**Hand-over after the customer visit: panel-washing quadcopter**

The customer sells solar-cleaning equipment under its own name through farm dealers. Its users wash panels on barn roofs and in open fields, where people on ladders or tractors can't reach. They want a battery quadcopter that sprays water fed by hose from a ground pump. We would build 200 a year.

**Washing**
- The pump gives 150 bar and 12 l/min. Its hose ends in a G1/4 swivel nut for a 60 degree seat (ISO 8434-6).
- Up to 30 m of hose hangs from the aircraft. Count on 90 N with drag, and tugs of 25 N at the fitting.
- The jet leaves at least 0.9 m ahead of the body.
- At least 12 minutes of washing on one pack.

**Other work**
- It hauls tools and spare panels: 55 kg payload, hose off.
- It carries the dealers' two crop atomisers (480 g each), ready for a later tank kit.

**Battery**
- The dealers stock a 68.4 V, 30 Ah pack of 13 kg, with its own latch, an overhanging plug and side ribs 14 and 20 mm wide. The aircraft must take it, and never the wrong way round.

**Handling**
- At most 60 kg with the pack, without load or hose.
- Packed for a van: 1.3 x 1.3 m and 1.0 m high. The spray gear may come off with hand tools.
- One person opens and packs the rest by hand, in any order, on level ground. It mustn't tip, with or without the pack.

**Surroundings**
- Its own spray, dust, sun, and work at dawn and dusk. The pilot needs a forward picture, and warning of obstacles and of the ground.
- Dealers do the repairs, with hand tools.

We are a small builder of farm machinery. We can't lay up composites, and our moulding shop runs no carbon-filled plastics.

**Design reasoning**

## What sets the size

I plan on 48 kg with the pack and check lift and flying time at 52 kg. With 55 kg of payload that is 107 kg, or 1,050 N. I want twice that in lift for gusts, so about 530 N a rotor.

Washing sets the rotor's diameter. Weight and hose come to about 600 N, or 150 N a rotor. A 1.41 m rotor sweeps 1.57 m², so its air moves at √(150 / (2 × 1.2 × 1.57)) = 6.3 m/s. At 60 % efficiency four rotors take 6.3 kW. Using 80 % of the 2.05 kWh pack gives about 15 minutes.

The jet pushes back with 0.2 kg/s × 173 m/s = 35 N, which the rotors hardly notice.

## Packing long arms into a van

| Choice | Alternative | Why it loses |
|---|---|---|
| Arms fold in two planes | Arms end to end in one plane | About 300 mm is left for each arm, so rotors stay under 0.9 m. Washing drops to about 10 minutes |
| | Long arms in one plane | Two 782 mm arms on pins 616 mm apart collide |
| Hose held between the landing gear's crossbars | Hose hung from its fitting | 90 N × 0.72 m bends the 14 x 2 mm lance with 325 MPa, beyond what annealed 304 holds |
| Separate 8 mm spray tube | Water through the whole support | The 2 m tube that carries the hose's pull would also have to hold 150 bar |

The hinge pins lean 19 degrees to the frame. Over 616 mm this sets the two fold planes 616 × sin 19° = 200 mm apart: the front arms fold over the rails, the rear arms under them. The frame stands 12 degrees nose up, which brings all four rotors back to within 4 mm of one height when spread.

Rotor diagonal is 2,290 mm, and neighbouring discs clear each other by about 200 mm.

## Hinge and latch

At peak lift the tube carries 540 N × 0.68 m = 368 N m where it leaves its sleeve. A 50 x 46 mm carbon tube sees 106 MPa. We buy it, since we can't make it.

Each arm turns on a 12 mm pin of 42CrMo4 in bronze bushes. A hook lever draws the arm against two stop screws, and a sprung catch keeps the lever shut. The hook needs 1.2 kN of pull. Stop screws set until the lever shuts with 100 N at its tip would give an estimated 1.5 kN, which is a thin margin. So the screws are set by the arm itself: with the lever shut, 145 N at the motor, in the folding direction, must not lift the arm off either screw. The hook pulls 63 mm from the pin and the motor stands 782 mm from it, so this proves 145 × 782 / 63 = 1.8 kN. By proportion the lever then takes about 120 N at its tip.

## Rotors

| Per rotor | Needed | Available |
|---|---|---|
| Torque, hovering at 107 kg | 17 N m at 1,670 rpm | 17 N m rated |
| Torque, peak | 34 N m at 2,400 rpm | 35 N m |
| Controller current | 147 A | 200 A |

The motor drives the hub directly, without a reducer. The shaft runs in a 6003 and a 6203 bearing. A screw and washer under the lower one carry the lift.

The blades often get wet. PA6 softens as it takes up water, so I choose PBT-GF30. It is less stiff than a carbon-filled grade, so the blades are solid, and up to 6 mm thick beyond the root. Each blade pulls with about 6 kN at full speed. A 14 mm steel sleeve takes that with about 80 MPa of bending, where 303 yields at about 240, so the M8 bolt only clamps.

## Water and lance

The support is a 14 x 2 mm stainless tube, and the nozzle ends 1.02 m ahead of the nose. With the hose clamped between the crossbars, only the 25 N tug acts at the fitting, which adds 90 MPa; annealed 304 holds about 205. The brass spray tube is 8 x 5 mm. At 150 bar its thread root sees about 45 MPa.

## Battery, power and electronics

- The pack drops between two acetal guides with grooves of 14.6 and 20.6 mm, so a reversed pack stops high. Its plug meets a socket that floats 1.5 mm each way.
- Two 35 mm² leads feed two copper bars of 72 mm². At 205 A, hovering with full payload, half flows each way along a bar: 103 A / 42 mm² = 2.4 A/mm² at a terminal hole.
- Each arm takes two 8 AWG leads and a signal cable. They pass the hinge pin on the side that closes, so folding slackens them.
- The flight controller and hub board sit in a gasketed box with sealed plugs and a membrane vent.
- Bought: stators, magnet rings, controllers, radars, camera, radio, lamps and converters.

## Pieces and how 200 a year makes them

| Pieces | Material | Process and what it asks |
|---|---|---|
| Side rails | 6063-T6 | Box section, sawn and jig-drilled; spacers stop bolts crushing it |
| Motor mounts | 6063-T6 | Own extrusion; one section throughout |
| Beams, brackets, sleeves, levers | 6061-T6 | Milled; rounded inside corners |
| Propeller hubs | 7075-T6 | Milled from both faces |
| Motor bases, bells | 6061-T6 | Turned, then milled; bearing seats cut in one chucking |
| Hinge pins, motor shafts | 42CrMo4, 420 stainless | Turned, hardened, ground |
| Decks, tower, struts | 5052-H32 | Laser-cut and bent, inside radius one thickness |
| Landing loops, lance support | 6061-T6, 304 | Bent tube; the loops are bent in T4, then aged to T6 |
| Water fittings | Brass C360 | Turned |
| Blades, tees | PBT-GF30, PA6-GF30 | Moulded |
| Covers | ASA | Moulded, 2.4 mm wall, drafted |
| Arm holders | TPU | Cut from plate; lips flex round the tube |

## Building and repairing it

1. Fit the hinge brackets to the rails, then screw the rails to the beams from outside.
2. Add legs, crossbars, lance clamps, the two side load seats and the battery guides.
3. Build each arm complete with its motor, pin it, and set its latch.
4. Fit power bars, socket tower, decks, avionics and the front load seat, then the covers.
5. Slide the lance in from the front, then fit the hose clamp.
6. Fit hubs and blades, and the battery last.

A dealer changes a pair of blades by removing two bolts and a plate. For transport the lance slides out forwards, once its hose clamp is off and four set screws are loose. That takes hex keys and a spanner.

## Check against the brief

| Target | Verdict |
|---|---|
| 55 kg payload | Lift met on estimate: 2,120 N against 1,050 N. Motor heating to be tested, as hover uses the whole rating. The load stands on three seats; its tray and straps are still to be designed |
| 60 kg | Met on estimate: 48 to 52 kg |
| 1.3 x 1.3 x 1.0 m packed | Met: about 1.1 x 1.1 x 0.85 m |
| Any order, no tipping | Not yet met: the rear rotors must be turned before their arms fold (see the weak spots), and tipping is still open at the front. With the front arms folded and the pack out, the centre of gravity is an estimated 285 mm aft of the frame's middle. Taking off the lance, about 1.5 kg centred 0.93 m further forward, shifts it 1.5 × 0.93 / 33.5 = 0.042 m aft, to 327 mm. On feet that end at 312 mm the aircraft would tip by itself. So the rear legs rake 35 degrees, below the folding rear arms, and their feet end at 400 mm. The 73 mm left give 329 N × 0.073 m = 24 N m, which bears a hand of 24 / 0.40 = 60 N on a rear motor. The front feet are still to be checked with the rear arms folded and the lance on |
| 12 minutes | To be tested; about 15 estimated |
| Jet 0.9 m ahead | Met: 1.02 m |
| 150 bar, 12 l/min, G1/4 | Connection met; pressure and flow to be tested |
| 90 N of hose | Kept off the overhanging lance; clamp grip to be tested |
| Pack fits one way | Met: turned round, its 20 mm rib can't enter the 14.6 mm groove |
| Atomisers | Met: one on each rear arm, swinging down 90 degrees |
| Spray, dust and sun | To be tested; the PBT, PA6, acetal and TPU must be ordered in UV-stabilised grades |
| Repairs with hand tools | Partly met: most units unbolt, but the lance is brazed and each arm tube is bonded to its sleeve, so these are changed whole. The customer must be asked whether dealers will stock them |
| Dawn and dusk, forward picture | Not yet shown: two 8 W head lamps and a camera are fitted, but the lamps' reach must be worked out, and the picture tried in the aircraft's own spray |
| Warning of obstacles and ground | Not met: the camera stands before part of the front radar, and the ground radar faces aft. The ground radar must face down, from a place where the lance doesn't lie beneath it, and the camera must stand clear of the front one; then both are to be tested |

Weak spots, all still open:

- The blade root has little left at 20 % overspeed: an estimated 127 MPa against about 130. It must be enlarged until it keeps a sound margin there, in fatigue too; the hub grows with it. The first mouldings must be spun behind a guard. Their thick sections may also sink.
- The arm leads have no fuses of their own; they rely on the pack's. Each arm needs a fuse at its bus bar that carries the 147 A peak and breaks the pack's full voltage.
- A rear rotor must be turned 20 degrees outward before its arm folds, or its blades meet the landing gear. That isn't "any order": the legs must be moved clear of the blades, unless the customer, still to be asked, allows the step.
- The loose atomiser hose ends must be tucked into their tubes before folding, because the hinge closes to about 1 mm there. Each needs a clip that keeps it out of the gap.

The model that follows has none of the changes still asked for here and in the table. Blade roots and arm fuses hold up the first flight; front feet, radars and the last two spots hold up delivery.

design.py (build123d, millimetres) builds the pieces and their assembly, and ends with product, the parts list, where each made piece names the folder of its shop programs. Its other words: bodies: what moves as one, the first standing still; joins: how the copies of a body hold; joints: a tree, each at 0 in the pose drawn; stops: copies that meet at the end of a range; springs: their two ends; cables: drawn only; order: each copy with the way it comes from, and how far; show: about six seconds of the product at work; carries: the load of its use; yearly: how many are made in a year; spec: the ratings, loads, sizes and flows of such a product; drives: what moves each axis; tools: tool points with their payload; balances: it walks, flies, swims or balances. Part 1 of 4:

FILE: design.py
"""Hose-fed panel-washing quadcopter on a Z-folding sprayer frame. The nose points to -y, the aircraft's left is +x."""

from functools import cache
from math import atan2, cos, degrees, hypot, pi, radians, sin, sqrt, tan

from build123d import *


# ---------------------------------------------------------------- sizes

# Centre frame. Its own axes: x to the left, y aft along the rails, z square to them. It stands nose up.
frame_height, frame_pitch = 530, 12
rail_x, rail_w, rail_h, rail_wall, rail_length = 170, 30, 55, 2, 688
rail_top, rail_inner, rail_outer = rail_h / 2, rail_x - rail_w / 2, rail_x + rail_w / 2
corner_y = 308
corner_bolts, corner_tap = [(18, -12), (-18, 12)], 11.5  # M6: they hold a hinge bracket to its rail before the beams go in
corner_screws = [(18, 12), (-18, -12)]  # M8: driven from outside, through bracket and rail into the beam
corner_dowels, dowel_d, dowel_depth = [(0, -19), (0, 19)], 8, 10.5  # hardened: the arm's 300 N m shear them with 160 MPa
dowel_play, beam_play, rail_play = 0.03, 0.1, 0.5  # the rail's extruded walls don't locate the dowels
cable_port, cable_lane, port_bore = 24, 13.4, 21
lead_x, lead_hole_y, lead_hole_d = 12, 6, 18
insert_length, insert_gap, insert_chamfer = 72, 0.2, 1
beam_depth, beam_flange, beam_web, beam_end, beam_pad = 56, 4.5, 3, 15, 9
beam_face = corner_y - beam_depth / 2
deck_screw_x, deck_screw_y = (-130, -95, 95, 130), 14
pad_screw_x, pad_screw_z, camera_screw_x, strut_x = 15, 12, 30, 70
seat_y, seat_screw_z = 50, 40
cheek_t, cheek_bolts = 2, [(-45, -15), (5, 13), (62, -15)]
holder_y, holder_rise, holder_reach, holder_t = 106, 70, 57.5, 26
holder_bolt_y, holder_bolt_z, holder_foot = 14, -14, 6
aerial_y, aerial_nut_d, aerial_nut_flange, aerial_nut_length = -195, 9, 1.5, 14
spacer_d = 8

# Arm hinges. The arms lie in two parallel planes, so that the front pair folds over the rails and the rear pair under them.
pin_x, fold_tilt, arm_sweep, arm_offset, fold_angle = 222, 19, 40, 10, 127
pin_d, bush_d, bush_flange, bush_collar, pin_washer = 12, 16, 22, 1.5, 4
bracket_back, bracket_wall, bracket_h, bracket_slot, cable_reach = rail_outer - pin_x, 15, 50, 26, 35
screw_seat, screw_seat_d = 8, 14
stop_face, sleeve_h, fork_gap = 20, 72, 53.1
sleeve_w, sleeve_flange, collar_d, sleeve_end, sleeve_bolt_x = 64, 56, 58, 100, 41
collar_ribs, collar_rib_w, collar_rib_h, collar_rib_end = range(110, 251, 35), 4, 2, 84
tube_d, tube_wall, tube_start, arm_reach = 50, 2, 23, 782
lever_pivot, latch_pin, latch_pin_d, lever_open = (42, 60), (68, 58), 6, 45
# The hook's flank from its seat to its nose: angle about the pivot, and how far it stands back from the pin
hook_flank = [(0, 0), (-4, -0.02), (-10, 0.08), (-14, 0.4), (-22, 1.6), (-30, 3.5), (-35, 5.5)]
keeper_pin, keeper_d, keeper_notch, lug_end = (90, 48), 4, 5.8, 96
catch_t, catch_slot, catch_hole, catch_reach, catch_tail, catch_open = 6, 7, keeper_d + 0.1, 13, 23, 20
spring_x, spring_d, spring_wire, spring_coils, spring_fitted, spring_free = 13, 4.8, 0.6, 11, 16, 20
lever_h, lever_tongue, lever_tip, lever_taper = 34, 24.8, 18, (95, 150)
lever_heel, heel_r, heel_angle = 16, 4, 125
stop_screws, stop_gap = [(35, z) for z in (-19, 19)], 0.5

# Propulsion set, about the point where the rotor's axis crosses the tube's; x points outward.
mount_from, mount_to, mount_top, mount_flange, mount_w, mount_ring = -75, 48, 35, 4.5, 84, 56
clamp_x, clamp_z, clamp_foot, clamp_w, clamp_slit = (-56, -10, 36), -35.5, -42, 17, 3
cross_bolt_x, cross_bolt_hole, mount_pad = {-1: -12, 1: 12}, 5.1, 30  # on the right arms, on the left arms
motor_screws = [(x, y) for x in (-25, 25) for y in (-35, 35)]
esc_screws, plug_screw = [(-66, -22), (-66, 22)], (-47, -36)
motor_d, base_pilot, base_bottom, base_floor, base_rim, base_top = 148, 46, 44, 48, 53.5, 84
stator_d, stator_seat, stator_z, stator_h, stator_slots, rotor_poles = 138, 44, 55.5, 25, 36, 42
ring_z, ring_h, ring_wall, ring_grip = 55, 32, 2, 0.08
bell_top, bell_edge, bell_under, bell_slots, vent_d, vent_at = 99, 94, 90.5, 16, 20, 76.5
shaft_d, lower_bearing_z, upper_bearing_z, seat_grip = 17, 33, 72, 0.01
hub_top, hub_screws, blade_pivot = 111, [(x, y) for x in (-12, 12) for y in (-15, 15)], 44
root_d, root_h, blade_washer, top_plate_t, plate_recess = 42, 15, 1, 6, 1.5
blade_sleeve, sleeve_seat, wave_gap, blade_gate, root_wall = 14, 2, 0.7, (4, 3), 3.8
root_blend, root_cores, core_d, core_r, core_pitch = 2, 11, 3, 14.2, 22
root_web, root_rim, pocket_sweep, pocket_corner, pocket_fillet = 5, 1.7, 114, 2, 1.5
wave_bore, wave_d, wave_strip, wave_free = 15, 28, 0.4, 1.2
hub_post = hub_top + root_h + 2 * blade_washer + wave_gap
blade_fold = 91.5  # from straight, as the blades lie for transport
rotor_turn = {"front right": -1, "front left": 0, "rear left": 5, "rear right": 8}
rotor_park, blade_range = -20, {-1: 210, 1: 200}  # until its neck meets a hub screw
# Blade stations: distance from the pivot, leading edge, trailing edge, thickness, pitch angle, height of the chord at y = 0,
# fullness (of the camber, and how far forward the crest lies), and how fast the section thins behind its crest
blade_rows = [(7, 19, -19, 5.6, 0, 0, 0.35, 0.1), (28, 21, -21.5, 5.8, 5, 0, 0.45, 0.1), (52, 27, -34, 6, 16, 0, 0.7, 0.25), (80, 31, -48, 6, 22, 0, 1, 0.3),
              (120, 34, -53, 6, 23, 0, 1, 0.3), (190, 36, -47, 6, 20, 0, 1, 0.3), (280, 38, -37, 6, 16, 0, 1, 0.4), (380, 39, -27, 6, 13.5, -1, 1, 0.7),
              (480, 40, -17, 6, 11.5, -3, 1, 1.3), (560, 38, -11, 6, 10, -7, 1, 1.8), (620, 30, -10, 5, 9, -13, 1, 1.8), (662, 14, -13, 3, 8, -21, 1, 1.8)]
# The sections are solid, and as thick as the mould packs: full inboard against twist, nose-heavy outboard
# With a shear modulus of 3.2 GPa the blade is free of flutter to 2,800 rpm at least, and twists under 1 degree at 2,400
# With 6 % of camber a rotor lifts 120 N at 1,130 rpm, 260 N at 1,670 and 530 N at 2,400, where it takes 34 N m
blade_edge, blade_camber = 0.9, 0.36
atomiser_pivot, atomiser_lock, atomiser_plate_t, atomiser_swing = (25, -80), (5, -62), 3, 90

# Landing gear
leg_x, leg_d, leg_wall, leg_bend, leg_splay = 168, 28, 2, 65, 12.5
socket_flange, socket_h, socket_screw_y, socket_bolt_z = 7, 42, 28, -28
leg_knee, leg_rake, tee_along = {-1: 62, 1: 75}, {-1: 8, 1: 47}, {-1: 217, 1: 177}  # front, rear
skid_sleeve_d, skid_sleeve_bore, skid_sleeve_length, tie_t = 35, leg_d - 0.8, 50, 0.5
foot_z = skid_sleeve_d / 2 + tie_t
skid_arch = [(272, -258, foot_z), (250, -142, 135), (246, 42, 135), (252, 155, foot_z)]
crossbar_d, crossbar_wall, crossbar_gap = 20, 1.5, 18
tee_wall, tee_gap, tee_boss, tee_screws = 3, 0.5, 14, [(26.5, 21), (17, -25), (56, 0)]

# Lance
lance_d, lance_drop, lance_tail, lance_knee, lance_droop, lance_nose = 14, 25, 144, 80, 3.7, 1012
lance_wall, fitting_flats, nipple_flats = 2, 13, 17
clamp_half, clamp_gap, clamp_bolt = 16, 0.5, 15
wand_d, wand_bore, wand_drop, grip_from, grip_length = 8, 5, 12.5, 675, 340
inlet_d, inlet_length, inlet_port, inlet_cone, inlet_turn, wand_socket = 18, 52, 16, (-32, -26), -40, 8
nipple_neck, nipple_floor, inlet_passage = 11, 3, 4
hose_clamp_y, hose_drop, hose_clamp_half = 110, 24, 11
nozzle_holder_length, nozzle_holder_d = 36, 22
wand_pitch = 0.75
hose_thread, hose_pitch, hose_cone = 13.16, 1.337, 10.4  # G1/4 with a 60 degree seat, ISO 8434-6

# Battery bay, upright
battery_w, battery_front, battery_back, battery_bottom, battery_lid, battery_top = 260, 160, 265, 302, 572, 596
guide_y, guide_w, guide_t, guide_h, guide_bolt = 186, 40, 24, 84, 15
guide_z = frame_height - guide_y * tan(radians(frame_pitch))
rib_widths, groove_depth, groove_play = {-1: 14, 1: 20}, 8, 0.3  # unlike, so that a pack turned round stops 65 mm high
flare, flare_h = 6, 10
pack_latch_open = 10

# Bent sheet: thickness, and each bend as (where it starts in the flat, angle, from how far off the middle)
deck_t, plate_t, bend_k = 2, 3, 0.38
nose_bends = [(30, -frame_pitch, 0), (84.5, -90, 108)]
tail_bends = [(30, 90, 0), (62.5, -90, 0), (117, -90, 0)]
tower_bends = [(32, -frame_pitch, 0), (85, 90, 0)]
hanger_bends = [(84, 90 + frame_pitch, 0)]
strut_w, strut_rise = 16, 34
nose_boss_at = [(-145, 66), (145, 66), (-48, 138), (48, 138)]
tail_boss_at = [(-118, 86), (118, 86), (-56, 102), (56, 102)]

# Lamps, avionics and power
lamp_x, lamp_y, lamp_screw, lamp_lens = 134, 132, 6, 22
box_y, box_size, box_wall, box_floor, box_screws = 77, (150, 64, 29), 3, 3, [(x, y) for x in (-70, 70) for y in (-27, 27)]
board_x, board_size, board_post, board_screws = -29, (66, 56), 8, [(x, y) for x in (-27, 27) for y in (-15, 15)]
board_t, board_r, board_hole, board_row = 1.6, 2, 3.2, 23.4
# The board's sockets: x, y, height
board_sockets = {"supply": (-28.5, 0, 10), "backup": (-19.5, board_row, 6), "radio": (23.5, board_row, 4), "flight controller": (28.4, 0, 4),
                 **{name: (x, -board_row, 6) for name, x in (("right lamp", -19.5), ("left lamp", -12), ("camera", -4.5), ("front radar", 5), ("tail radar", 16.5))},
                 **{name: (-11 + 8.5 * i, board_row, 4) for i, name in enumerate(("front left", "rear left", "front right", "rear right"))}}
# Each cable's socket in the ends of the box: side, y, z
box_ports = {name: (side, y, z) for side, names in ((1, ("front left", "rear left", "radio", "supply", "camera", "left lamp")),
                                                    (-1, ("front right", "rear right", "backup", "tail radar", "front radar", "right lamp")))
             for name, (y, z) in zip(names, [(y, z) for y in (-14, 0, 14) for z in (10, 22)])}
port_thread, port_pitch, port_collar, plug_length, vent_thread, vent_pitch, vent_z = 8, 1, 3, 24, 6, 0.75, 16
box_end, gasket_t, gasket_squeezed, controller_x, damper_t = 5, 2, 1.4, 36, 4
radio_y, radio_screw = 130, 22
nose_port, nose_port_d = (112, 58), 35
converter_y, converter_screw, module_x, module_screw = 90, 32, -86, 14
tail_radar_y, tail_radar_screw = 242, 22
tower_socket_y, tower_screw, tower_window, tower_lip = 108, 47, (74, 20), 16
socket_float, socket_depth = 1.5, 10
hanger_screws = [(-28, 112), (28, 112)]
bus_z, bus_t, bus_terminals, bus_screw_x, carrier_t, carrier_screw_x = 13, 6, (-82, -59, -29, 29, 59, 82), 48, 9, 45
ear_z, ear_d, palm_t, barrel_d, barrel_from, barrel_to, fuse_length = 5, 16, 3.2, 13, 12, 28, 24
lug_t, lug_out, lug_h, nut_pocket = 2, 9.5, 11, (12, 6)

# Covers
cover_wall, cover_draft, cover_half, cover_gap = 2.4, 1.5, 184, 1
boss_d, boss_pilot, hood_pilot, tail_pilot = 7, 2.8, 28, 22
# Hood stations: y, height of the roof, half its width, height of the belt line
hood_rows = [(-115, 7, 100, -8), (-49, 30, 96, 2), (35, 61, 90, 8), (110, 85, 90, 9), (205, 108, 92, 8)]
hood_plan = [(75, -109, 5), (98, -49, 5), (175, -32, 5), (cover_half, 40, 40), (cover_half, 197, 3), (174, 197, 3), (95, 113, 30)]
hood_ridge, hood_lip = 22, (1.5, 4)
stub_at, stub_top, stub_d, stub_taper = (157, 100), 86, 27, 5
scoop_depth = 15
# Tail cover stations: y, height of the crown, fall at the side
tail_rows = [(-105, 90, 24), (-30, 90, 26), (15, 85, 26), (62, 77, 25), (135, 62, 24)]
tail_plan = [(66, 129, 4), (86, 118, 4), (cover_half, 86, 6), (cover_half, -100, 3), (147, -100, 3), (145, -33, 10), (78, -33, 5), (74, 0, 14), (46, 20, 14)]
# Swells on the tail cover that fade aft: half the width of the crest, then y, x and height of the crest at each end
tail_swells = [(6, (-45, 76, 93), (52, 70, 73)), (2.5, (-105, 168, 73.5), (-5, 168, 63))]
tail_border = [(64, -46), (178, -24), (178, -70), (64, -70)]

corners = {"front right": (-1, -1), "front left": (1, -1), "rear left": (1, 1), "rear right": (-1, 1)}
sides = (-1, 1)
X, Y, Z = Vector(1, 0, 0), Vector(0, 1, 0), Vector(0, 0, 1)
foot = (Align.CENTER, Align.CENTER, Align.MIN)
cut = Mode.SUBTRACT


# ---------------------------------------------------------------- drawing aids


def rounded_path(points, closed):
    """Lines through (point, radius) pairs, each corner rounded by its radius."""
    count, spans = len(points), []
    for i, (p, r) in enumerate(points):
        if not r or not closed and i in (0, count - 1):
            spans.append((p,))
            continue
        a, b = (points[i - 1][0] - p).normalized(), (points[(i + 1) % count][0] - p).normalized()
        half = radians(a.get_angle(b)) / 2
        spans.append((p + a * (r / tan(half)), p + (a + b).normalized() * (r / sin(half) - r), p + b * (r / tan(half))))
    edges = []
    for i, span in enumerate(spans):
        if len(span) == 3:
            edges.append(Edge.make_three_point_arc(*span))
        following = spans[(i + 1) % count][0]
        if (closed or i < count - 1) and (following - span[-1]).length > 1e-6:
            edges.append(Edge.make_line(span[-1], following))
    return Wire(edges)


def outline(*points):
    """A face in the XY plane through (x, y) or (x, y, corner radius)."""
    area = sum(a[0] * b[1] - b[0] * a[1] for a, b in zip(points, points[1:] + points[:1]))
    return Face(rounded_path([(Vector(p[0], p[1]), p[2] if len(p) > 2 else 0) for p in (points if area > 0 else points[::-1])], True))


def both_halves(points):
    """The points of the +x half, and their mirror images."""
    return [*points, *[(-p[0], *p[1:]) for p in reversed(points)]]


def inset(points, by):
    """An anticlockwise outline moved inward; corner radii follow."""
    moved = []
    for a, p, b in zip(points[-1:] + points[:-1], points, points[1:] + points[:1]):
        u, v = Vector(p[0] - a[0], p[1] - a[1]).normalized(), Vector(b[0] - p[0], b[1] - p[1]).normalized()
        q = Vector(p[0], p[1]) + (Z.cross(u) + Z.cross(v)) * (by / (1 + u.dot(v)))
        moved.append((q.X, q.Y, *[max(r - by * (1 if u.cross(v).Z > 0 else -1), 0.6) for r in p[2:]]))
    return moved


def drafted(points, z0, z1, wall=0.0, draft=cover_draft):
    """A prism that has the outline at z = 0 and narrows upward."""
    return Solid.make_loft([Pos(0, 0, z) * outline(*inset(points, wall + z * tan(radians(draft)))).outer_wire() for z in (z0, z1)], True)


def slab(face, plane, start, end):
    """A face laid on a plane and drawn out along its normal."""
    return Solid.extrude(plane.offset(start) * face, plane.z_dir * (end - start))


def turned(*points):
    """A solid of revolution about Z from (radius, z) points."""
    return Solid.revolve(Plane.XZ * outline(*points), 360, Axis.Z)


def rod(start, end, d):
    start, end = Vector(start), Vector(end)
    return Solid.make_cylinder(d / 2, (end - start).length, Plane(start, z_dir=end - start))


def block(xs, ys, zs):
    return Solid.make_box(xs[1] - xs[0], ys[1] - ys[0], zs[1] - zs[0], Plane((xs[0], ys[0], zs[0])))


def blind(at, way, d, depth, point=140):
    """A drilled hole that ends in the drill's point."""
    return Plane(at, z_dir=way) * turned((0, -1), (d / 2, -1), (d / 2, depth), (0, depth + d / 2 / tan(radians(point / 2))))


def tapped(at, way, d, depth):
    """A blind thread, with its pilot hole two pitches deeper."""
    core, deeper = (d - pitches[d]) / 2, depth + 2 * pitches[d]
    return Plane(at, z_dir=way) * turned((0, -1), (d / 2, -1), (d / 2, depth), (core, depth), (core, deeper), (0, deeper + core * tan(radians(20))))


pitches = {3: 0.5, 4: 0.7, 5: 0.8, 6: 1, 8: 1.25}
clearance = {3: 3.4, 4: 4.5, 5: 5.5, 6: 6.6, 8: 8.4}


def facets(planes, wall=0.0):
    """What lies behind all of these planes, each moved inward by wall."""
    solid = Solid.make_box(900, 900, 900, Plane((-450, -450, -450)))
    for plane in planes:
        solid = solid.split(plane.offset(-wall), Keep.BOTTOM)
    return solid


def through(a, b, c, outward):
    a, b, c = Vector(a), Vector(b), Vector(c)
    normal = (b - a).cross(c - a)
    return Plane(a, z_dir=normal if normal.dot(Vector(outward)) > 0 else -normal)


def allowance(angle, t):
    """The flat length of a bend whose inside radius is one thickness."""
    return radians(abs(angle)) * t * (1 + bend_k)


def panel(bends, t, count):
    """Where the flat's coordinates lie after the first count bends."""
    place = Location()
    for start, angle, _ in bends[:count]:
        centre = 2 * t if angle > 0 else -t
        place = place * Pos(0, start, centre) * Rot(angle, 0, 0) * Pos(0, -start - allowance(angle, t), -centre)
    return place


def folded(flat, bends, t):
    """A flat blank, bent about lines along X."""
    parts, rest = [], flat
    for count, (start, angle, inner) in enumerate(bends):
        spans = [(-500, -inner), (inner, 500)] if inner else [(-500, 500)]
        beyond = lambda y0, y1: [outline((a, y0), (b, y0), (b, y1), (a, y1)) for a, b in spans]
        end, place = start + allowance(angle, t), panel(bends, t, count)
        parts += [place * Solid.extrude(f, Z * t) for f in (rest - beyond(start, 900)).faces()]
        for strip in [f for mask in beyond(start, end) for f in (rest & mask).faces()]:
            a, b = strip.bounding_box().min.X, strip.bounding_box().max.X
            edge = Face(Wire.make_polygon([(a, start, 0), (b, start, 0), (b, start, t), (a, start, t)]))
            parts.append(place * Solid.revolve(edge, abs(angle), Axis((0, start, 2 * t if angle > 0 else -t), X if angle > 0 else -X)))
        rest = Sketch() + [f for mask in beyond(end, 900) for f in (rest & mask).faces()]
    parts += [panel(bends, t, len(bends)) * Solid.extrude(f, Z * t) for f in rest.faces()]
    return parts[0].fuse(*parts[1:], tol=1e-4).clean()


def spun(point, angle):
    v = Vector(*point[:2]).rotate(Axis.Z, angle)
    return (v.X, v.Y, *point[2:])


# ---------------------------------------------------------------- where things lie


def at(point, way=Z, across=None):
    return Location(Plane(Vector(point), x_dir=across, z_dir=Vector(way)))


def spot(place, *point):
    return (place * Pos(*point)).position


def heading(place, way=Z):
    return spot(place, *way) - place.position


FRAME = Pos(0, 0, frame_height) * Rot(-frame_pitch, 0, 0)
upright = [FRAME * Pos(sx * pin_x, sy * corner_y, 0) * Rot(fold_tilt, 0, 0) for sx, sy in corners.values()]
hinges = [p * at((0, 0, 0), Z * sx * sy, X * sx) for p, (sx, sy) in zip(upright, corners.values())]
arms = [p * Rot(0, 0, arm_sweep) for p in hinges]
motors = [at(spot(p, arm_reach, arm_offset, 0), Z - heading(p, X) * heading(p, X).Z, heading(p, X)) for p in arms]
rotors = [p * Rot(0, 0, 90 + rotor_turn[name]) for p, name in zip(motors, corners)]
blades = [p * Pos(s * blade_pivot, 0, hub_top + blade_washer + root_h / 2) * Rot(0, 0, 90 + s * (blade_fold - 90)) for p in rotors for s in sides]
beams = [FRAME * Pos(0, -corner_y, 0) * Rot(0, 0, 180), FRAME * Pos(0, corner_y, 0)]
NOSE_DECK, TAIL_DECK = (p * Pos(0, 0, rail_top) for p in beams)
LEVEL, LAMP_TAB = (NOSE_DECK * panel(nose_bends, deck_t, n) for n in (1, 2))
SHELF, TAIL_TAB = (TAIL_DECK * panel(tail_bends, deck_t, n) for n in (2, 3))
NOSE = Pos(spot(LAMP_TAB, 0, lamp_y, deck_t).X, spot(LAMP_TAB, 0, lamp_y, deck_t).Y - scoop_depth - cover_wall, spot(LEVEL, 0, box_y, deck_t).Z + 4)
BOX = LEVEL * Pos(0, box_y, deck_t)
TOWER = FRAME * at((0, beam_face - plate_t, -2), Y, -X)
SOCKET = Pos(spot(TOWER * panel(tower_bends, plate_t, 2), 0, tower_socket_y, 0))
HANGER = FRAME * at((0, -beam_face, 2 * pad_screw_z), Y, X)
HANGER_FOOT = HANGER * panel(hanger_bends, plate_t, 1)
BUS = FRAME * at((0, beam_face + beam_pad, 0), Y, X)
NOSE_STRUT, TAIL_STRUT = NOSE_DECK * Pos(strut_x, 0, -rail_h - deck_t), TAIL_DECK * Pos(0, 0, -rail_h - plate_t)


def leg_top(end):
    """The knee under a corner, and the way the leg runs on from it; left side. end: -1 front, 1 rear."""
    lean = cos(radians(leg_splay))
    way = Vector(sin(radians(leg_splay)), end * lean * sin(radians(leg_rake[end])), -lean * cos(radians(leg_rake[end])))
    return spot(FRAME, leg_x, end * corner_y, -rail_top - leg_knee[end]), heading(FRAME, way)


def loop_points(side):
    """The corners of a landing loop's centre line, from the front socket to the rear one."""
    ends = {}
    for end in sides:
        knee, way = leg_top(end)
        ends[end] = [spot(FRAME, leg_x, end * corner_y, -rail_top - 4), knee, knee + way * ((foot_z - knee.Z) / way.Z)]
    return [Vector(side * p.X, p.Y, p.Z) for p in ends[-1] + [Vector(p) for p in skid_arch] + ends[1][::-1]]


def tee_centre(end):
    knee, way = leg_top(end)
    return knee + way * tee_along[end]


def tee_place(side, end):
    """x runs inward along the crossbar, y up the leg."""
    centre, way = tee_centre(end), leg_top(end)[1]
    return at((side * centre.X, centre.Y, centre.Z), (-X * side).cross(Vector(0, -way.Y, -way.Z)), -X * side)


def skid_place(side, end):
    """The middle of a sleeve that lies against the heel of its foot; z along the tube."""
    points = loop_points(side)[::-end]
    heel, toe = points[2], points[3]
    way = (toe - heel).normalized()
    return at(heel + way * (leg_bend * tan(radians(way.get_angle(heel - points[1])) / 2) + skid_sleeve_length / 2), way, Z)


crossbars = [Vector(0, tee_centre(end).Y, tee_centre(end).Z) for end in sides]
lance_span = (crossbars[1] - crossbars[0]).length
LANCE = at(crossbars[0], X.cross(crossbars[1] - crossbars[0]), X) * Pos(0, 0, -lance_drop)
WAND = LANCE * Pos(0, -lance_knee, 0) * Rot(90 + lance_droop, 0, 0)  # z forward along the support, y up
wand_from, wand_to = grip_from - wand_socket, grip_from + grip_length + 2 + wand_socket
wand_length = wand_to - wand_from
guide_bolts = [spot(FRAME.inverse(), 0, guide_y, guide_z + s * guide_bolt) for s in sides]


# ---------------------------------------------------------------- standard parts


def hex_socket(across_flats, top, depth):
    r = across_flats / sqrt(3)
    return slab(outline(*[(r * cos(k * pi / 3), r * sin(k * pi / 3)) for k in range(6)]), Plane.XY, top - depth, top)


def shank(d, length):
    return [(0, -length), (0.39 * d, -length), (d / 2, -length + 0.11 * d), (d / 2, 0)]


@cache
def make_cap_screw(d, length):
    head, key = {3: (5.5, 2.5), 4: (7, 3), 5: (8.5, 4), 6: (10, 5), 8: (13, 6)}[d]
    with BuildPart() as screw:
        add(turned(*shank(d, length), (head / 2, 0), (head / 2, 0.9 * d), (0.45 * head, d), (0, d)))
        add(hex_socket(key, d, 0.55 * d), mode=cut)
    return screw.part


@cache
def make_button_screw(d, length):
    head, key = {3: (5.7, 2), 4: (7.6, 2.5), 5: (9.5, 3), 6: (10.5, 4), 8: (14, 5)}[d]
    h = 0.55 * d
    with BuildPart() as screw:
        add(turned(*shank(d, length), (head / 2, 0), (head / 2, 0.15 * h), (0.45 * head, 0.4 * h), (0.35 * head, 0.75 * h), (0.24 * head, h), (0, h)))
        add(hex_socket(key, h, 0.6 * h), mode=cut)
    return screw.part


@cache
def make_tapping_screw():
    with BuildPart() as screw:
        add(turned((0, -13), (0.35, -13), (1.75, -10.2), (1.75, 0), (3.3, 0), (3.3, 1.7), (2.25, 2.9), (0, 2.9)))
        with Locations((0, 0, 1.4)):
            Box(3.6, 0.8, 2, align=foot, mode=cut)
            Box(0.8, 3.6, 2, align=foot, mode=cut)
    return screw.part


@cache
def make_set_screw(d, length):
    with BuildPart() as screw:
        add(turned(*shank(d, length), (0, 0)))
        add(hex_socket(d / 2, 0, 0.78 * d), mode=cut)
    return screw.part


@cache
def make_lock_nut(d):
    flats, h, total = {4: (7, 3.2, 5), 5: (8, 4.7, 6.2), 6: (10, 5.2, 7), 8: (13, 6.8, 9.2)}[d]
    with BuildPart() as nut:
        add(hex_socket(flats, h, h))
        add(turned((0, h), (0.47 * flats, h), (0.4 * flats, total), (0, total)))
        Cylinder(d / 2, total, align=foot, mode=cut)
    return nut.part


@cache
def make_ring(bore, outside, height):
    """Washers, bearing rings and ties."""
    with BuildPart() as ring:
        Cylinder(outside / 2, height, align=foot)
        Cylinder(bore / 2, height, align=foot, mode=cut)
    return ring.part


@cache
def make_dowel(d, length):
    with BuildPart() as dowel:
        Cylinder(d / 2, length, align=foot)
        chamfer(dowel.edges().filter_by(GeomType.CIRCLE), d / 10)
    return dowel.part


@cache
def make_rivet_nut():
    r = aerial_nut_d / 2
    with BuildPart() as nut:
        add(turned((3, -aerial_nut_length), (r, -aerial_nut_length), (r, 0), (6.5, 0), (6.5, aerial_nut_flange), (3, aerial_nut_flange)))
    return nut.part


clinch_holes = {3: 4.2, 4: 5.4, 6: 8.7}


@cache
def make_clinch_nut(d):
    outside, height = {3: (6.3, 1.5), 4: (7.9, 2), 6: (11, 4)}[d]
    with BuildPart() as nut:
        add(turned((d / 2, -0.9), (clinch_holes[d] / 2, -0.9), (clinch_holes[d] / 2, 0), (outside / 2, 0), (outside / 2, height), (d / 2, height)))
    return nut.part


@cache
def make_o_ring():
    with BuildPart() as ring:
        Torus(5.75, 0.75)
    return ring.part


# ---------------------------------------------------------------- centre frame

rail_bolts = [*[(s * holder_y + t * holder_bolt_y, -s * holder_bolt_z) for s in sides for t in sides], *cheek_bolts, *[(p.Y, p.Z) for p in guide_bolts]]
corner_holes = [*[(*p, clearance[6]) for p in corner_bolts], *[(*p, clearance[8]) for p in corner_screws], *[(*p, dowel_d + rail_play) for p in corner_dowels], (0, 0, cable_port + rail_play)]
rail_cross_holes = [*[(s * corner_y + y, z, d) for s in sides for y, z, d in corner_holes], *[(y, z, clearance[5]) for y, z in rail_bolts]]
rail_floor_holes = [s * corner_y + t * socket_screw_y for s in sides for t in sides]


@cache
def make_side_rail():
    with BuildPart() as rail:
        Box(rail_w, rail_length, rail_h)
        Box(rail_w - 2 * rail_wall, rail_length, rail_h - 2 * rail_wall, mode=cut)
        add([rod((-rail_w, y, z), (rail_w, y, z), d) for y, z, d in rail_cross_holes], mode=cut)
        add([rod((0, y, z), (rail_w, y, z), spacer_d + 0.1) for y, z in rail_bolts], mode=cut)
        add([rod((0, y, -rail_h), (0, y, 0), clearance[6]) for y in rail_floor_holes], mode=cut)
        add(rod((0, aerial_y, -rail_h), (0, aerial_y, 0), aerial_nut_d), mode=cut)  # for an M6 rivet nut
    return rail.part


def make_rail_spacer():
    """Goes in through one wall of the rail and stands on the other, so that a bolt can't crush it"""
    return make_ring(clearance[5], spacer_d, rail_w - rail_wall)


@cache
def make_grommet(hole, wall):
    bore, lip = hole / 2 - 2, hole / 2 + 1.5
    with BuildPart() as grommet:
        add(turned((bore, 1), (lip, 1), (lip, 0), (hole / 2, 0), (hole / 2, -wall), (lip, -wall), (lip, -wall - 1), (bore, -wall - 1)))
    return grommet.part


@cache
def make_port_bush():
    """Lines a cable port, and the rail's wall behind it"""
    bore, outside, length = port_bore / 2, cable_port / 2 + 0.02, bracket_wall + rail_wall
    with BuildPart() as bush:
        add(turned((bore, -length, 0.5), (outside, -length, 0.5), (outside, 0), (outside + 0.8, 0), (outside + 0.8, 1.5), (bore, 1.5, 1.2)))
    return bush.part


@cache
def make_rail_insert():
    """Bonded into the rail with gap-filling epoxy, so that the corner bolts clamp a solid stack; it leads the cables round the corner"""
    w, h = (size - 2 * (rail_wall + insert_gap) for size in (rail_w, rail_h))
    with BuildPart() as insert:
        with BuildSketch(Plane.YZ):
            RectangleRounded(insert_length, h, 2)
            Circle(cable_port / 2, mode=cut)
            with Locations((-insert_length / 2, 0)):
                Rectangle(insert_length, cable_lane, mode=cut)
        extrude(amount=w / 2, both=True)
        chamfer([edge for face in insert.faces().filter_by(Plane.YZ) for edge in face.edges()], insert_chamfer)
        for points, d in ((corner_bolts, clearance[6]), (corner_screws, clearance[8]), (corner_dowels, dowel_d + dowel_play)):
            add([rod((-w, *p), (w, *p), d) for p in points], mode=cut)
        add([tapped((0, t * socket_screw_y, s * h / 2), -Z * s, 6, 12.5) for s in sides for t in sides], mode=cut)
    return insert.part


flange_screw_x = [*deck_screw_x, *[s * x for s in sides for x in (camera_screw_x, strut_x)]]
head_room = (11, 7)  # for a corner bolt's head: across, deep


@cache
def make_cross_beam():
    """A channel whose web faces the bay, with an end wall against each rail. The front one lies the other way up."""
    face, room = -beam_depth / 2, rail_h - 2 * beam_flange
    with BuildPart() as beam:
        Box(2 * rail_inner, beam_depth, rail_h)
        add(slab(outline(*both_halves([(rail_inner - beam_end, -room / 2, 6.5), (rail_inner - beam_end, room / 2, 6.5)])), Plane.XZ, -beam_depth, -face - beam_pad), mode=cut)
        for s in sides:
            xs = (s * 60, s * (rail_inner - beam_end))
            add(slab(outline(*[(x, z, 6.5) for x, z in ((xs[0], -room / 2), (xs[1], -room / 2), (xs[1], room / 2), (xs[0], room / 2))]), Plane.XZ, 0, -face - beam_web), mode=cut)
            add([rod((s * rail_x, y, z), (xs[1] - s, y, z), d) for y, z, d in ((0, 0, cable_port), *[(*p, 8) for p in corner_screws])], mode=cut)
            add([blind((s * rail_inner, *p), -X * s, *head_room, 118) for p in corner_bolts], mode=cut)
            add([blind((s * rail_inner, *p), -X * s, dowel_d + beam_play, dowel_depth, 118) for p in corner_dowels], mode=cut)
            add([rod((s * x, face, z), (s * x, 0, z), 5) for x, z in ((pad_screw_x, pad_screw_z), (pad_screw_x, -pad_screw_z), (carrier_screw_x, 0))], mode=cut)
            add(rod((s * lead_x, lead_hole_y, 0), (s * lead_x, lead_hole_y, rail_h), lead_hole_d), mode=cut)  # for a battery lead
        add([rod((x, deck_screw_y, -rail_h), (x, deck_screw_y, rail_h), 4) for x in flange_screw_x], mode=cut)
    return beam.part


@cache
def make_tank_seat():
    with BuildPart() as seat:
        with BuildSketch(Plane.XY.offset(rail_top - seat_screw_z)):
            RectangleRounded(rail_w, 48, 3)
        extrude(amount=25)
        with BuildSketch(Plane.XY.offset(rail_top - seat_screw_z + 25)):
            Circle(11)
        extrude(amount=4)
        add([rod((-rail_w, s * pad_screw_x, 0), (rail_w, s * pad_screw_x, 0), clearance[5]) for s in sides], mode=cut)
        add(rod((0, 0, -20), (0, 0, 6), 18), mode=cut)
    return seat.part


@cache
def make_seat_cheek():
    with BuildPart() as cheek:
        with BuildSketch():
            add(outline((-78, -26, 2), (78, -26, 4), (seat_y + 25, 51, 5), (seat_y - 24, 51, 8)))
            with Locations(*cheek_bolts, *[(seat_y + s * pad_screw_x, seat_screw_z) for s in sides]):
                Circle(clearance[5] / 2, mode=cut)
        extrude(amount=cheek_t)
    return cheek.part


@cache
def make_arm_holder():
    """A jaw of 55 Shore D polyurethane on the rail's side (x = 0). The folded tube crosses it aslant, so its mouth is oval.
    Each lip has a 28 degree lead-in, gives 6 mm, and closes behind the tube at 36 degrees."""
    x, y = holder_reach, holder_rise
    lip = [(-25, 14, 22), (-2, 32, 18), (9, 30.5, 12), (18, 24, 3), (31, 31, 2), (30, 37, 2)]
    with BuildPart() as holder:
        with BuildSketch():
            add(outline((0, -8), (holder_foot, -8), (holder_foot, -4, 6.5), (22, 14, 30), (x - 8, y - 40, 30), *[(x + u, y - v, r) for u, v, r in reversed(lip)],
                        *[(x + u, y + v, r) for u, v, r in lip], (x - 10, y + 41, 30), (x - 37, y + 18, 30), (8, 36, 20), (0, rail_top)))
        extrude(amount=holder_t / 2, both=True)
        add(slab(outline((0, -26), (holder_foot, -26, 2), (holder_foot, 26, 2), (0, 26)), Plane.XY, -21, 21))
        add([rod((0, holder_bolt_z, s * holder_bolt_y), (holder_foot, holder_bolt_z, s * holder_bolt_y), clearance[5]) for s in sides], mode=cut)
    return holder.part


# ---------------------------------------------------------------- arm hinges and latches

heel_at = (lever_pivot[0] + lever_heel * cos(radians(heel_angle)), lever_pivot[1] + lever_heel * sin(radians(heel_angle)))
pivot_at = spun(lever_pivot, arm_sweep)
heel_stop = pivot_at[1] + lever_heel * sin(radians(heel_angle + arm_sweep + lever_open)) - heel_r


def on_bracket(point, hand):
    """Where a hole of the corner's pattern meets the bracket's back."""
    return (bracket_back, *spun((point[0], hand * point[1]), -hand * fold_tilt))


@cache
def make_hinge_bracket(hand):
    """About the hinge pin; x points away from the rail. hand: 1 on the left rail, -1 on the right."""
    front, face, (a, b) = bracket_back + bracket_wall, stop_face - stop_gap, lever_pivot
    with BuildPart() as bracket:
        add(slab(outline((bracket_back, -31, 2), (front, -31, 2), (front, -13, 6.5), (6, -20.5, 17), (21, -3, 17), spun((face, 10), arm_sweep),
                         spun((face, b - 9, 6.5), arm_sweep), spun((a + 9, b - 9, 8.9), arm_sweep), spun((a + 9, b + 9, 8.9), arm_sweep),
                         (bracket_back + 9, 70, 14), (bracket_back, 36)), Plane.XY, -bracket_h / 2, bracket_h / 2))
        half = bracket_slot / 2
        add(slab(outline((-50, -half), (cable_reach, -half, 6.5), (cable_reach, half, 6.5), (-50, half)), Plane.YZ, front, 50), mode=cut)
        add(block((-50, 50), (heel_stop, 100), (-half, half)), mode=cut)
        add(rod((bracket_back, 0, 0), (front, 0, 0), cable_port), mode=cut)
        add([rod((0, 0, -bracket_h), (0, 0, bracket_h), bush_d), rod((*pivot_at, -bracket_h), (*pivot_at, bracket_h), 6.1)], mode=cut)
        add([tapped(on_bracket(p, hand), X, 6, corner_tap) for p in corner_bolts], mode=cut)
        add([blind(on_bracket(p, hand), X, dowel_d + dowel_play, dowel_depth, 118) for p in corner_dowels], mode=cut)
        for _, y, z in (on_bracket(p, hand) for p in corner_screws):
            add([rod((bracket_back, y, z), (front, y, z), clearance[8]), rod((front - screw_seat, y, z), (front, y, z), screw_seat_d)], mode=cut)
        add([tapped(spun((face, *p), arm_sweep), spun((-1, 0, 0), arm_sweep), 6, 14) for p in stop_screws], mode=cut)
    return bracket.part


bush_length = (bracket_h - bracket_slot) / 2
bush_profile = [(pin_d / 2, -bush_length), (bush_d / 2 - 0.3, -bush_length), (bush_d / 2 + 0.02, -bush_length + 1), (bush_d / 2 + 0.02, 0),
                (bush_flange / 2, 0), (bush_flange / 2, bush_collar), (pin_d / 2, bush_collar)]  # 0.04 tight in the bracket


@cache
def make_hinge_bush():
    with BuildPart() as bush:
        add(turned(*bush_profile))
    return bush.part


pin_grip, pin_thread = sleeve_h - 0.1, 15
pin_profile = [(0, -pin_grip - pin_thread), (3.2, -pin_grip - pin_thread), (4, -pin_grip - pin_thread + 0.8), (4, -pin_grip - 2), (3.1, -pin_grip - 2), (3.1, -pin_grip),
               (pin_d / 2 - 0.5, -pin_grip), (pin_d / 2 - 0.03, -pin_grip + 0.8), (pin_d / 2 - 0.03, 0), (9, 0), (9, 4), (8, 5), (0, 5)]


@cache
def make_hinge_pin():
    """A shoulder pin with 0.06 of play, half of which the pressed bushes take up, an M8 end and a socket for a 6 mm key.
    Peak lift bends it with 425 MPa; at 36 HRC it yields at 950."""
    with BuildPart() as pin:
        add(turned(*pin_profile))
        add([hex_socket(6, 5, 4), blind((0, 0, 5), -Z, 6, 5)], mode=cut)
    return pin.part


@cache
def make_arm_sleeve():
    """About the hinge pin; x runs out along the tube."""
    y0, y1, top, (pin_a, pin_b) = arm_offset - sleeve_w / 2, arm_offset + sleeve_w / 2, sleeve_h / 2, latch_pin
    lug, slot = 25, lever_h / 2 + 0.5
    with BuildPart() as sleeve:
        add(slab(outline((-17, -17, 16.9), (4, -17, 30), (stop_face, y0), (sleeve_flange - 4, y0), (sleeve_flange - 4, y1), (stop_face, y1), (-17, 10, 16.9)), Plane.XY, -top, top))
        add(slab(outline((y0, -top + 5), (y0 + 5, -top), (y1 - 8, -top), (y1, -top + 8), (y1, top - 8), (y1 - 8, top), (y0 + 5, top), (y0, top - 5)), Plane.YZ, -30, sleeve_flange), mode=Mode.INTERSECT)
        add(block((-30, stop_face), (-50, 60), (-fork_gap / 2, fork_gap / 2)), mode=cut)
        with BuildSketch(Plane.YZ.offset(sleeve_flange - 4)):
            with Locations((arm_offset, 0)):
                RectangleRounded(sleeve_w + 5, sleeve_h + 5, 8)
        extrude(amount=4)
        add(rod((sleeve_flange, arm_offset, 0), (sleeve_end, arm_offset, 0), collar_d))
        with BuildSketch(Plane.YZ.offset(sleeve_flange)) as ribs:
            with Locations((arm_offset, 0)):
                Circle(collar_d / 2)
            add([Pos(arm_offset, 0) * outline(*[spun((r, s * w), angle) for s in sides for r, w in ((collar_d / 2 - 2, collar_rib_w * 1.4), (collar_d / 2 + collar_rib_h, collar_rib_w / 2))[::s]])
                 for angle in collar_ribs])
            fillet([v for v in ribs.vertices() if collar_d / 2 - 0.1 < hypot(v.X - arm_offset, v.Y) < collar_d / 2 + 0.1 and v.X < arm_offset], 5.5)
        extrude(amount=collar_rib_end - sleeve_flange)
        # The two lugs that carry the latch pin and the keeper
        foot_y = arm_offset + sqrt((collar_d / 2) ** 2 - lug**2)
        lugs = outline((arm_offset + 4, -collar_d / 2 + 0.3), (foot_y + 4, -lug, 12), (pin_b + 8, -lug), (pin_b + 8, -slot), (35, -slot, 5.5), (41, 0, 29), (35, slot, 5.5),
                       (pin_b + 8, slot), (pin_b + 8, lug), (foot_y + 4, lug, 12), (arm_offset + 4, collar_d / 2 - 0.3))
        cheek = outline((sleeve_flange, 0), (lug_end, 0), (lug_end, keeper_pin[1] + 4, 5), (pin_a + 6, pin_b + 8, 8), (sleeve_flange, pin_b + 8))
        add(slab(lugs, Plane.YZ, sleeve_flange, lug_end) & slab(cheek, Plane.XY, -top, top))
        # The tube's seat, with 0.1 for the adhesive, and the cable way behind it
        add(Plane((0, arm_offset, 0), z_dir=X) * turned((0, 0), (22, 0), (22, tube_start), (tube_d / 2 + 0.05, tube_start), (tube_d / 2 + 0.05, sleeve_end), (0, sleeve_end)), mode=cut)
        add([rod((*p, -sleeve_h), (*p, sleeve_h), d) for p, d in (((0, 0), pin_d), ((sleeve_bolt_x, arm_offset), 5.2))], mode=cut)
        add([rod((*p, -sleeve_h), (*p, sleeve_h), d + dowel_play) for p, d in ((latch_pin, latch_pin_d), (keeper_pin, keeper_d))], mode=cut)
        for s in sides:
            face = Plane.XY.offset(s * top - 1.5)
            add(rod((sleeve_bolt_x, arm_offset, s * (top - 5)), (sleeve_bolt_x, arm_offset, s * sleeve_h), 14), mode=cut)
            # Ribs fan out from the pin
            add([slab(outline(*[(*p, 1.6) for p in pocket]), face, -1.5, 4.5) for pocket in (((12, -5), (52, -1), (52, -14), (12, -13)), ((10, 8), (36, 24), (52, 21), (52, 31), (16, 31)))
                 for pocket in [[(min(x, 49), y) for x, y in pocket]]], mode=cut)
            # Crossed ribs on the side toward which the arm folds
            for pocket in (((26, 27), (46, 27), (36, 5)), ((23, 26), (23, 1.5), (34, 1.5)), ((49, 26), (38, 1.5), (49, 1.5))):
                add(slab(outline(*[(x, s * z, 1.6) for x, z in pocket]), Plane.XZ, -y0 - 3, -y0 + 1), mode=cut)
    return sleeve.part


(hook_r, hook_angle), (keeper_r, keeper_angle) = ((hypot(x - lever_pivot[0], y - lever_pivot[1]), degrees(atan2(y - lever_pivot[1], x - lever_pivot[0]))) for x, y in (latch_pin, keeper_pin))
# The keeper pulls the catch straight away from its pivot, so that no load opens it
catch_pivot = tuple(Vector(keeper_pin) + Vector(spun((0, catch_reach), keeper_angle)))[:2]
catch_floor = catch_pivot[1] + spun((catch_tail, -1), -catch_open)[1]
catch_way = (keeper_pin[0] - 14, keeper_pin[0] + 1, catch_pivot[0] + catch_tail + 5)  # the slot begins, gets its floor, ends
spring_seat = (catch_pivot[0] + spring_x, catch_pivot[1] + 0.5 - spring_fitted)


def about_pivot(r, angle):
    return tuple(Vector(lever_pivot) + Vector(spun((r, 0), angle)))[:2]

@cache
def make_latch_lever():
    """Its greased hook gathers the sleeve's pin from 3 degrees short, draws it in on a shallow ramp, and passes a low crest, behind which it stays shut.
    The stop screws are set until the shut latch holds the arm on them against 145 N at the motor; it then pulls with 1.8 kN, and the catch drops under the keeper."""
    (a, b), pin_r = lever_pivot, latch_pin_d / 2
    flank = lambda angle, back: about_pivot(hook_r + pin_r + back, hook_angle + angle)
    with BuildPart() as lever:
        with BuildSketch() as profile:
            add(outline((a, b - 9), (58, 49, 4), (66, 41), (134, 41, 20), (152, 46, 20), (173, 55, 1.5), (171, 59.5, 1.5), (150, 51, 20), (134, 53, 30),
                        (88, 69, 40), (62, 73, 30), (a, b + 9)))
            with Locations(lever_pivot):
                Circle(9)
            with Locations(heel_at):
                Circle(heel_r)
            add(outline(*[(a + x, b + y) for x, y in (spun(p, heel_angle) for p in ((0, -9), (lever_heel + 1.2, -3.8), (lever_heel + 1.2, 3.8), (0, 9)))]))
            fillet(profile.vertices().sort_by_distance((a + 2, b + 9.5))[0], 10)
            with BuildLine():
                throat = about_pivot(hook_r - pin_r - 0.2, hook_angle)
                ThreePointArc(flank(0, 0), about_pivot(hook_r, hook_angle + degrees((pin_r + 0.05) / hook_r)), throat)
                Polyline(throat, about_pivot(hook_r - 5, hook_angle - 45), flank(*hook_flank[-1]))
                for p, q in zip(hook_flank, hook_flank[1:]):
                    ThreePointArc(flank(*p), flank((p[0] + q[0]) / 2, (p[1] + q[1]) / 2), flank(*q))
            make_face(mode=cut)
            SlotArc(Edge.make_three_point_arc(*[about_pivot(keeper_r, keeper_angle + turn) for turn in (3, -5, -13)]), keeper_notch, mode=cut)
            for centre, d in ((lever_pivot, 6.1), (catch_pivot, keeper_d + dowel_play)):
                with Locations(centre):
                    Circle(d / 2, mode=cut)
        extrude(amount=lever_h / 2, both=True)
        side = [(0, lever_tongue / 2), (a + 12, lever_tongue / 2), (a + 12, lever_h / 2), (lever_taper[0], lever_h / 2), (lever_taper[1], lever_tip / 2), (180, lever_tip / 2)]
        add(slab(outline(*side, *[(x, -z) for x, z in reversed(side)]), Plane.XZ, -100, 0), mode=Mode.INTERSECT)
        # The slot for the catch, and the pocket for its spring
        for end, floor in ((catch_way[1], 0), (catch_way[2], catch_floor)):
            add(slab(outline(*[(x, s * catch_slot / 2, 3.2) for s in sides for x in (catch_way[0], end)[::s]]), Plane.XZ, -100, -floor), mode=cut)
        add(rod((*spring_seat, 0), (spring_seat[0], catch_floor, 0), spring_d + 0.4), mode=cut)
    return lever.part


@cache
def make_latch_catch():
    """About its pivot. Its ramp rides over the keeper as the lever shuts; 8 N on its tail free it"""
    room, tip = keeper_d / 2 + 0.3, keeper_notch / 2 - 0.1
    hook = [(-5, catch_reach), (-6.5, 2, 10), (-6.5, -4, 2), (-2.2, -7.1, 1), (tip, -room - 0.6), (tip, -room), (-room, -room, 0.5), (-room, 6, 2), (3.5, catch_reach - 3.5)]
    seat = spring_d / 2 + 0.3
    with BuildPart() as catch:
        with BuildSketch():
            add(outline(*[spun((u, v - catch_reach, *r), keeper_angle) for u, v, *r in hook], (6, -1, 2), (spring_x - seat, -1), (spring_x - seat, 0.5), (spring_x + seat, 0.5),
                        (spring_x + seat, -1), (catch_tail, -1), (catch_tail, 7, 2), (spring_x, 7, 10), (-3.8, 4.6, 4)))
            Circle(catch_hole / 2, mode=cut)
        extrude(amount=catch_t)
    return catch.part


def make_catch_spring():
    """Presses with 6 N, and with 12 N when the catch is held open"""
    return make_ring(spring_d - 2 * spring_wire, spring_d, spring_fitted)


@cache
def make_arm_tube():
    """One tube serves both sides: each side's motor mount stands upright on its own cross hole."""
    with BuildPart() as tube:
        ends = (tube_start, 0, 0), (arm_reach + mount_to, 0, 0)
        add(rod(*ends, tube_d))
        add([rod(*ends, tube_d - 2 * tube_wall), rod((sleeve_bolt_x, 0, -tube_d), (sleeve_bolt_x, 0, tube_d), 5.2)], mode=cut)
        for side, arm, motor in zip(sides, arms, motors):
            centre, way = X * (arm_reach + cross_bolt_x[side]), heading(arm.inverse() * motor, Y) * tube_d
            add(rod(centre - way, centre + way, cross_bolt_hole), mode=cut)
    return tube.part


# ---------------------------------------------------------------- propulsion set


@cache
def mount_section():
    under = mount_top - mount_flange
    with BuildSketch() as section:
        Circle(mount_ring / 2)
        RectangleRounded(2 * mount_pad, 12, 1.5)
        add(outline(*both_halves([(clamp_w / 2, clamp_foot, 1.5), (clamp_w / 2, -20)])))
        add(outline(*both_halves([(17, 15), (17, under, 2.5), (mount_w / 2, under, 1), (mount_w / 2, mount_top, 1)])))
        Circle(tube_d / 2, mode=cut)
    return section.sketch.face()


@cache
def make_motor_mount():
    """A length of extrusion: a slit collar under a flat top, with two pads for the bolt that clocks it on the tube."""
    with BuildPart() as mount:
        add(slab(mount_section(), Plane.YZ, mount_from, mount_to))
        add(block((mount_from, mount_to), (-clamp_slit / 2, clamp_slit / 2), (clamp_foot, 0)), mode=cut)
        for s in sides:
            add(slab(outline((36, s * 42), (mount_to, s * 23), (mount_to + 9, s * 23), (mount_to + 9, s * 50), (36, s * 50)), Plane.XY, 26, 40), mode=cut)
        add([rod((0, 0, lower_bearing_z), (0, 0, 40), base_pilot + 0.1), rod((0, 0, 0), (0, 0, 40), 32)], mode=cut)
        add([rod((*p, 26), (*p, 40), clearance[6]) for p in motor_screws], mode=cut)
        add([rod((*p, 27), (*p, 40), 4) for p in esc_screws] + [rod((*plug_screw, 27), (*plug_screw, 40), clearance[4])], mode=cut)
        add([rod((x, -10, clamp_z), (x, 10, clamp_z), 5.2) for x in clamp_x], mode=cut)
        add([rod((x, -mount_pad, 0), (x, mount_pad, 0), cross_bolt_hole) for x in cross_bolt_x.values()], mode=cut)
    return mount.part


base_outside = [(base_pilot / 2 - 0.5, lower_bearing_z), (base_pilot / 2, lower_bearing_z + 0.5), (base_pilot / 2, mount_top), (49, mount_top), (51, base_bottom - 2), (54, base_bottom),
                (motor_d / 2 - 2, base_bottom), (motor_d / 2, base_bottom + 2), (motor_d / 2, base_rim), (24, base_rim), (24, stator_z),
                (stator_seat / 2, stator_z), (stator_seat / 2, base_top - 0.5), (stator_seat / 2 - 0.5, base_top)]
# Seats for a 6203 and a 6003, both bored from below
base_inside = [(20.4, lower_bearing_z), (20 - seat_grip, lower_bearing_z + 0.4), (20 - seat_grip, lower_bearing_z + 12), (18, lower_bearing_z + 12), (18, upper_bearing_z - 1),
               (17.5 - seat_grip, upper_bearing_z), (17.5 - seat_grip, upper_bearing_z + 10), (15, upper_bearing_z + 10), (15, base_top)]


def sector(r0, r1, sweep, corner):
    with BuildSketch() as window:
        Circle(r1)
        Circle(r0, mode=cut)
        add(outline((0, 0), spun((2 * r1, 0), -sweep / 2), spun((2 * r1, 0), sweep / 2)), mode=Mode.INTERSECT)
        fillet(window.vertices(), corner)
    return window.sketch.face()


@cache
def make_motor_base():
    with BuildPart() as base:
        add(turned(*base_outside, *reversed(base_inside)))
        add(turned((25, base_floor), (motor_d / 2 - 3, base_floor), (motor_d / 2 - 3, base_rim), (25, base_rim)), mode=cut)
        add([slab(sector(55, 69, 48, 5.5).rotate(Axis.Z, 30 + 60 * k), Plane.XY, mount_top, base_rim) for k in range(6)], mode=cut)  # air and leads
        add([rod((*p, mount_top), (*p, base_rim), 6) for p in motor_screws], mode=cut)
    return base.part


@cache
def make_stator():
    """A wound and varnished 138 x 25 stack"""
    with BuildPart() as stator:
        with BuildSketch(Plane.XY.offset(stator_z)):
            Circle(48)
            Circle(stator_seat / 2 + 0.03, mode=cut)
            with PolarLocations(34, 6):
                Circle(7, mode=cut)
            with PolarLocations(57.5, stator_slots):
                Rectangle(22.8, 4.4)
        extrude(amount=stator_h)
        with Locations((0, 0, stator_z + stator_h / 2)):
            with PolarLocations(57.5, stator_slots):
                Box(15, 8, stator_h + 8)
    return stator.part


@cache
def make_magnet_ring():
    bore = motor_d / 2 - ring_wall
    with BuildPart() as ring:
        add(turned((bore, ring_z), (motor_d / 2, ring_z), (motor_d / 2, ring_z + ring_h), (bore, ring_z + ring_h)))
        with Locations((0, 0, stator_z)):
            with PolarLocations(stator_d / 2 + 2.2, rotor_poles):
                Box(3.2, 8.6, stator_h, align=foot)
    return ring.part


bell_seat, bell_boss, bell_clear = ring_z + ring_h, upper_bearing_z + 10, base_top + 0.8
bell_bore, bell_spigot, bell_hollow, bell_relief = shaft_d - 0.03, motor_d / 2 - ring_wall + ring_grip / 2, 69, 0.8
bell_profile = [(bell_bore / 2, bell_boss), (bell_spigot - 0.4, bell_boss), (bell_spigot, bell_boss + 0.4), (bell_spigot, bell_seat - bell_relief),
                (bell_spigot - 0.2, bell_seat - bell_relief), (bell_spigot - 0.2, bell_seat), (motor_d / 2, bell_seat), (motor_d / 2, bell_edge - 1), (motor_d / 2 - 1, bell_edge), (28, bell_top), (bell_bore / 2, bell_top)]


@cache
def make_motor_bell():
    """The magnet ring is shrunk, with retaining compound, on an unbroken spigot 5 long; the ring of vents lies above it."""
    with BuildPart() as bell:
        add(turned(*bell_profile))
        add(turned((11.2, bell_boss), (bell_hollow, bell_boss), (bell_hollow, bell_under), (56, bell_under), (56, bell_under + 2.5), (27, bell_under + 2.5),
                   (27, bell_clear), (11.2, bell_clear)), mode=cut)
        with Locations((0, 0, bell_seat)):
            with PolarLocations(vent_at, bell_slots):
                Cylinder(vent_d / 2, bell_under - bell_seat, align=foot, mode=cut)
        add([rod((*p, bell_boss), (*p, bell_top), 6) for p in hub_screws], mode=cut)
    return bell.part


shaft_end, shaft_head = lower_bearing_z + 0.3, 24
shaft_profile = [(0, shaft_end), (shaft_d / 2 - 0.5, shaft_end), (shaft_d / 2, shaft_end + 0.8), (shaft_d / 2, bell_top),
                 (shaft_head / 2, bell_top), (shaft_head / 2, bell_top + 2.5), (shaft_head / 2 - 0.5, bell_top + 3), (0, bell_top + 3)]


@cache
def make_motor_shaft():
    """Hardened and ground, 0.03 tight in the bell; its head takes the lift and centres the hub"""
    with BuildPart() as shaft:
        add(turned(*shaft_profile))
        add(tapped((0, 0, shaft_end), Z, 8, 16), mode=cut)
    return shaft.part


spacer_length = upper_bearing_z - lower_bearing_z - 12


def make_bearing_spacer():
    return make_ring(shaft_d + 0.2, 21.5, spacer_length)


@cache
def make_propeller_hub():
    with BuildPart() as hub:
        with BuildSketch(Plane.XY.offset(bell_top)):
            RectangleRounded(2 * blade_pivot + 36, 44, 16)
        extrude(amount=hub_top - bell_top)
        with BuildSketch(Plane.XY.offset(hub_top)):
            SlotOverall(32, 15)
        extrude(amount=hub_post - hub_top - 0.2)
        add(rod((0, 0, bell_top), (0, 0, bell_top + 3.2), shaft_head + 0.1), mode=cut)
        add([rod((*p, bell_top), (*p, hub_post), clearance[6]) for p in hub_screws], mode=cut)
        with Locations((0, 0, hub_top)):
            with GridLocations(2 * blade_pivot, 1, 2, 1):
                CounterBoreHole(4, blade_sleeve / 2, sleeve_seat)
    return hub.part


@cache
def make_hub_plate():
    with BuildPart() as plate:
        with BuildSketch():
            add(outline(*both_halves([(20, -10, 30), (blade_pivot - 4, -16, 20), (blade_pivot + 16, -13, 12), (blade_pivot + 16, 13, 12), (blade_pivot - 4, 16, 20), (20, 10, 30)])))
            with GridLocations(2 * blade_pivot, 1, 2, 1):
                Circle(clearance[8] / 2, mode=cut)
        extrude(amount=top_plate_t)
        with GridLocations(2 * blade_pivot, 1, 2, 1):
            Cylinder(blade_sleeve / 2, sleeve_seat, align=foot, mode=cut)
        with BuildSketch(Plane.XY.offset(top_plate_t)):
            SlotOverall(2 * blade_pivot - 22, 11)
        extrude(amount=-plate_recess, mode=cut)
    return plate.part
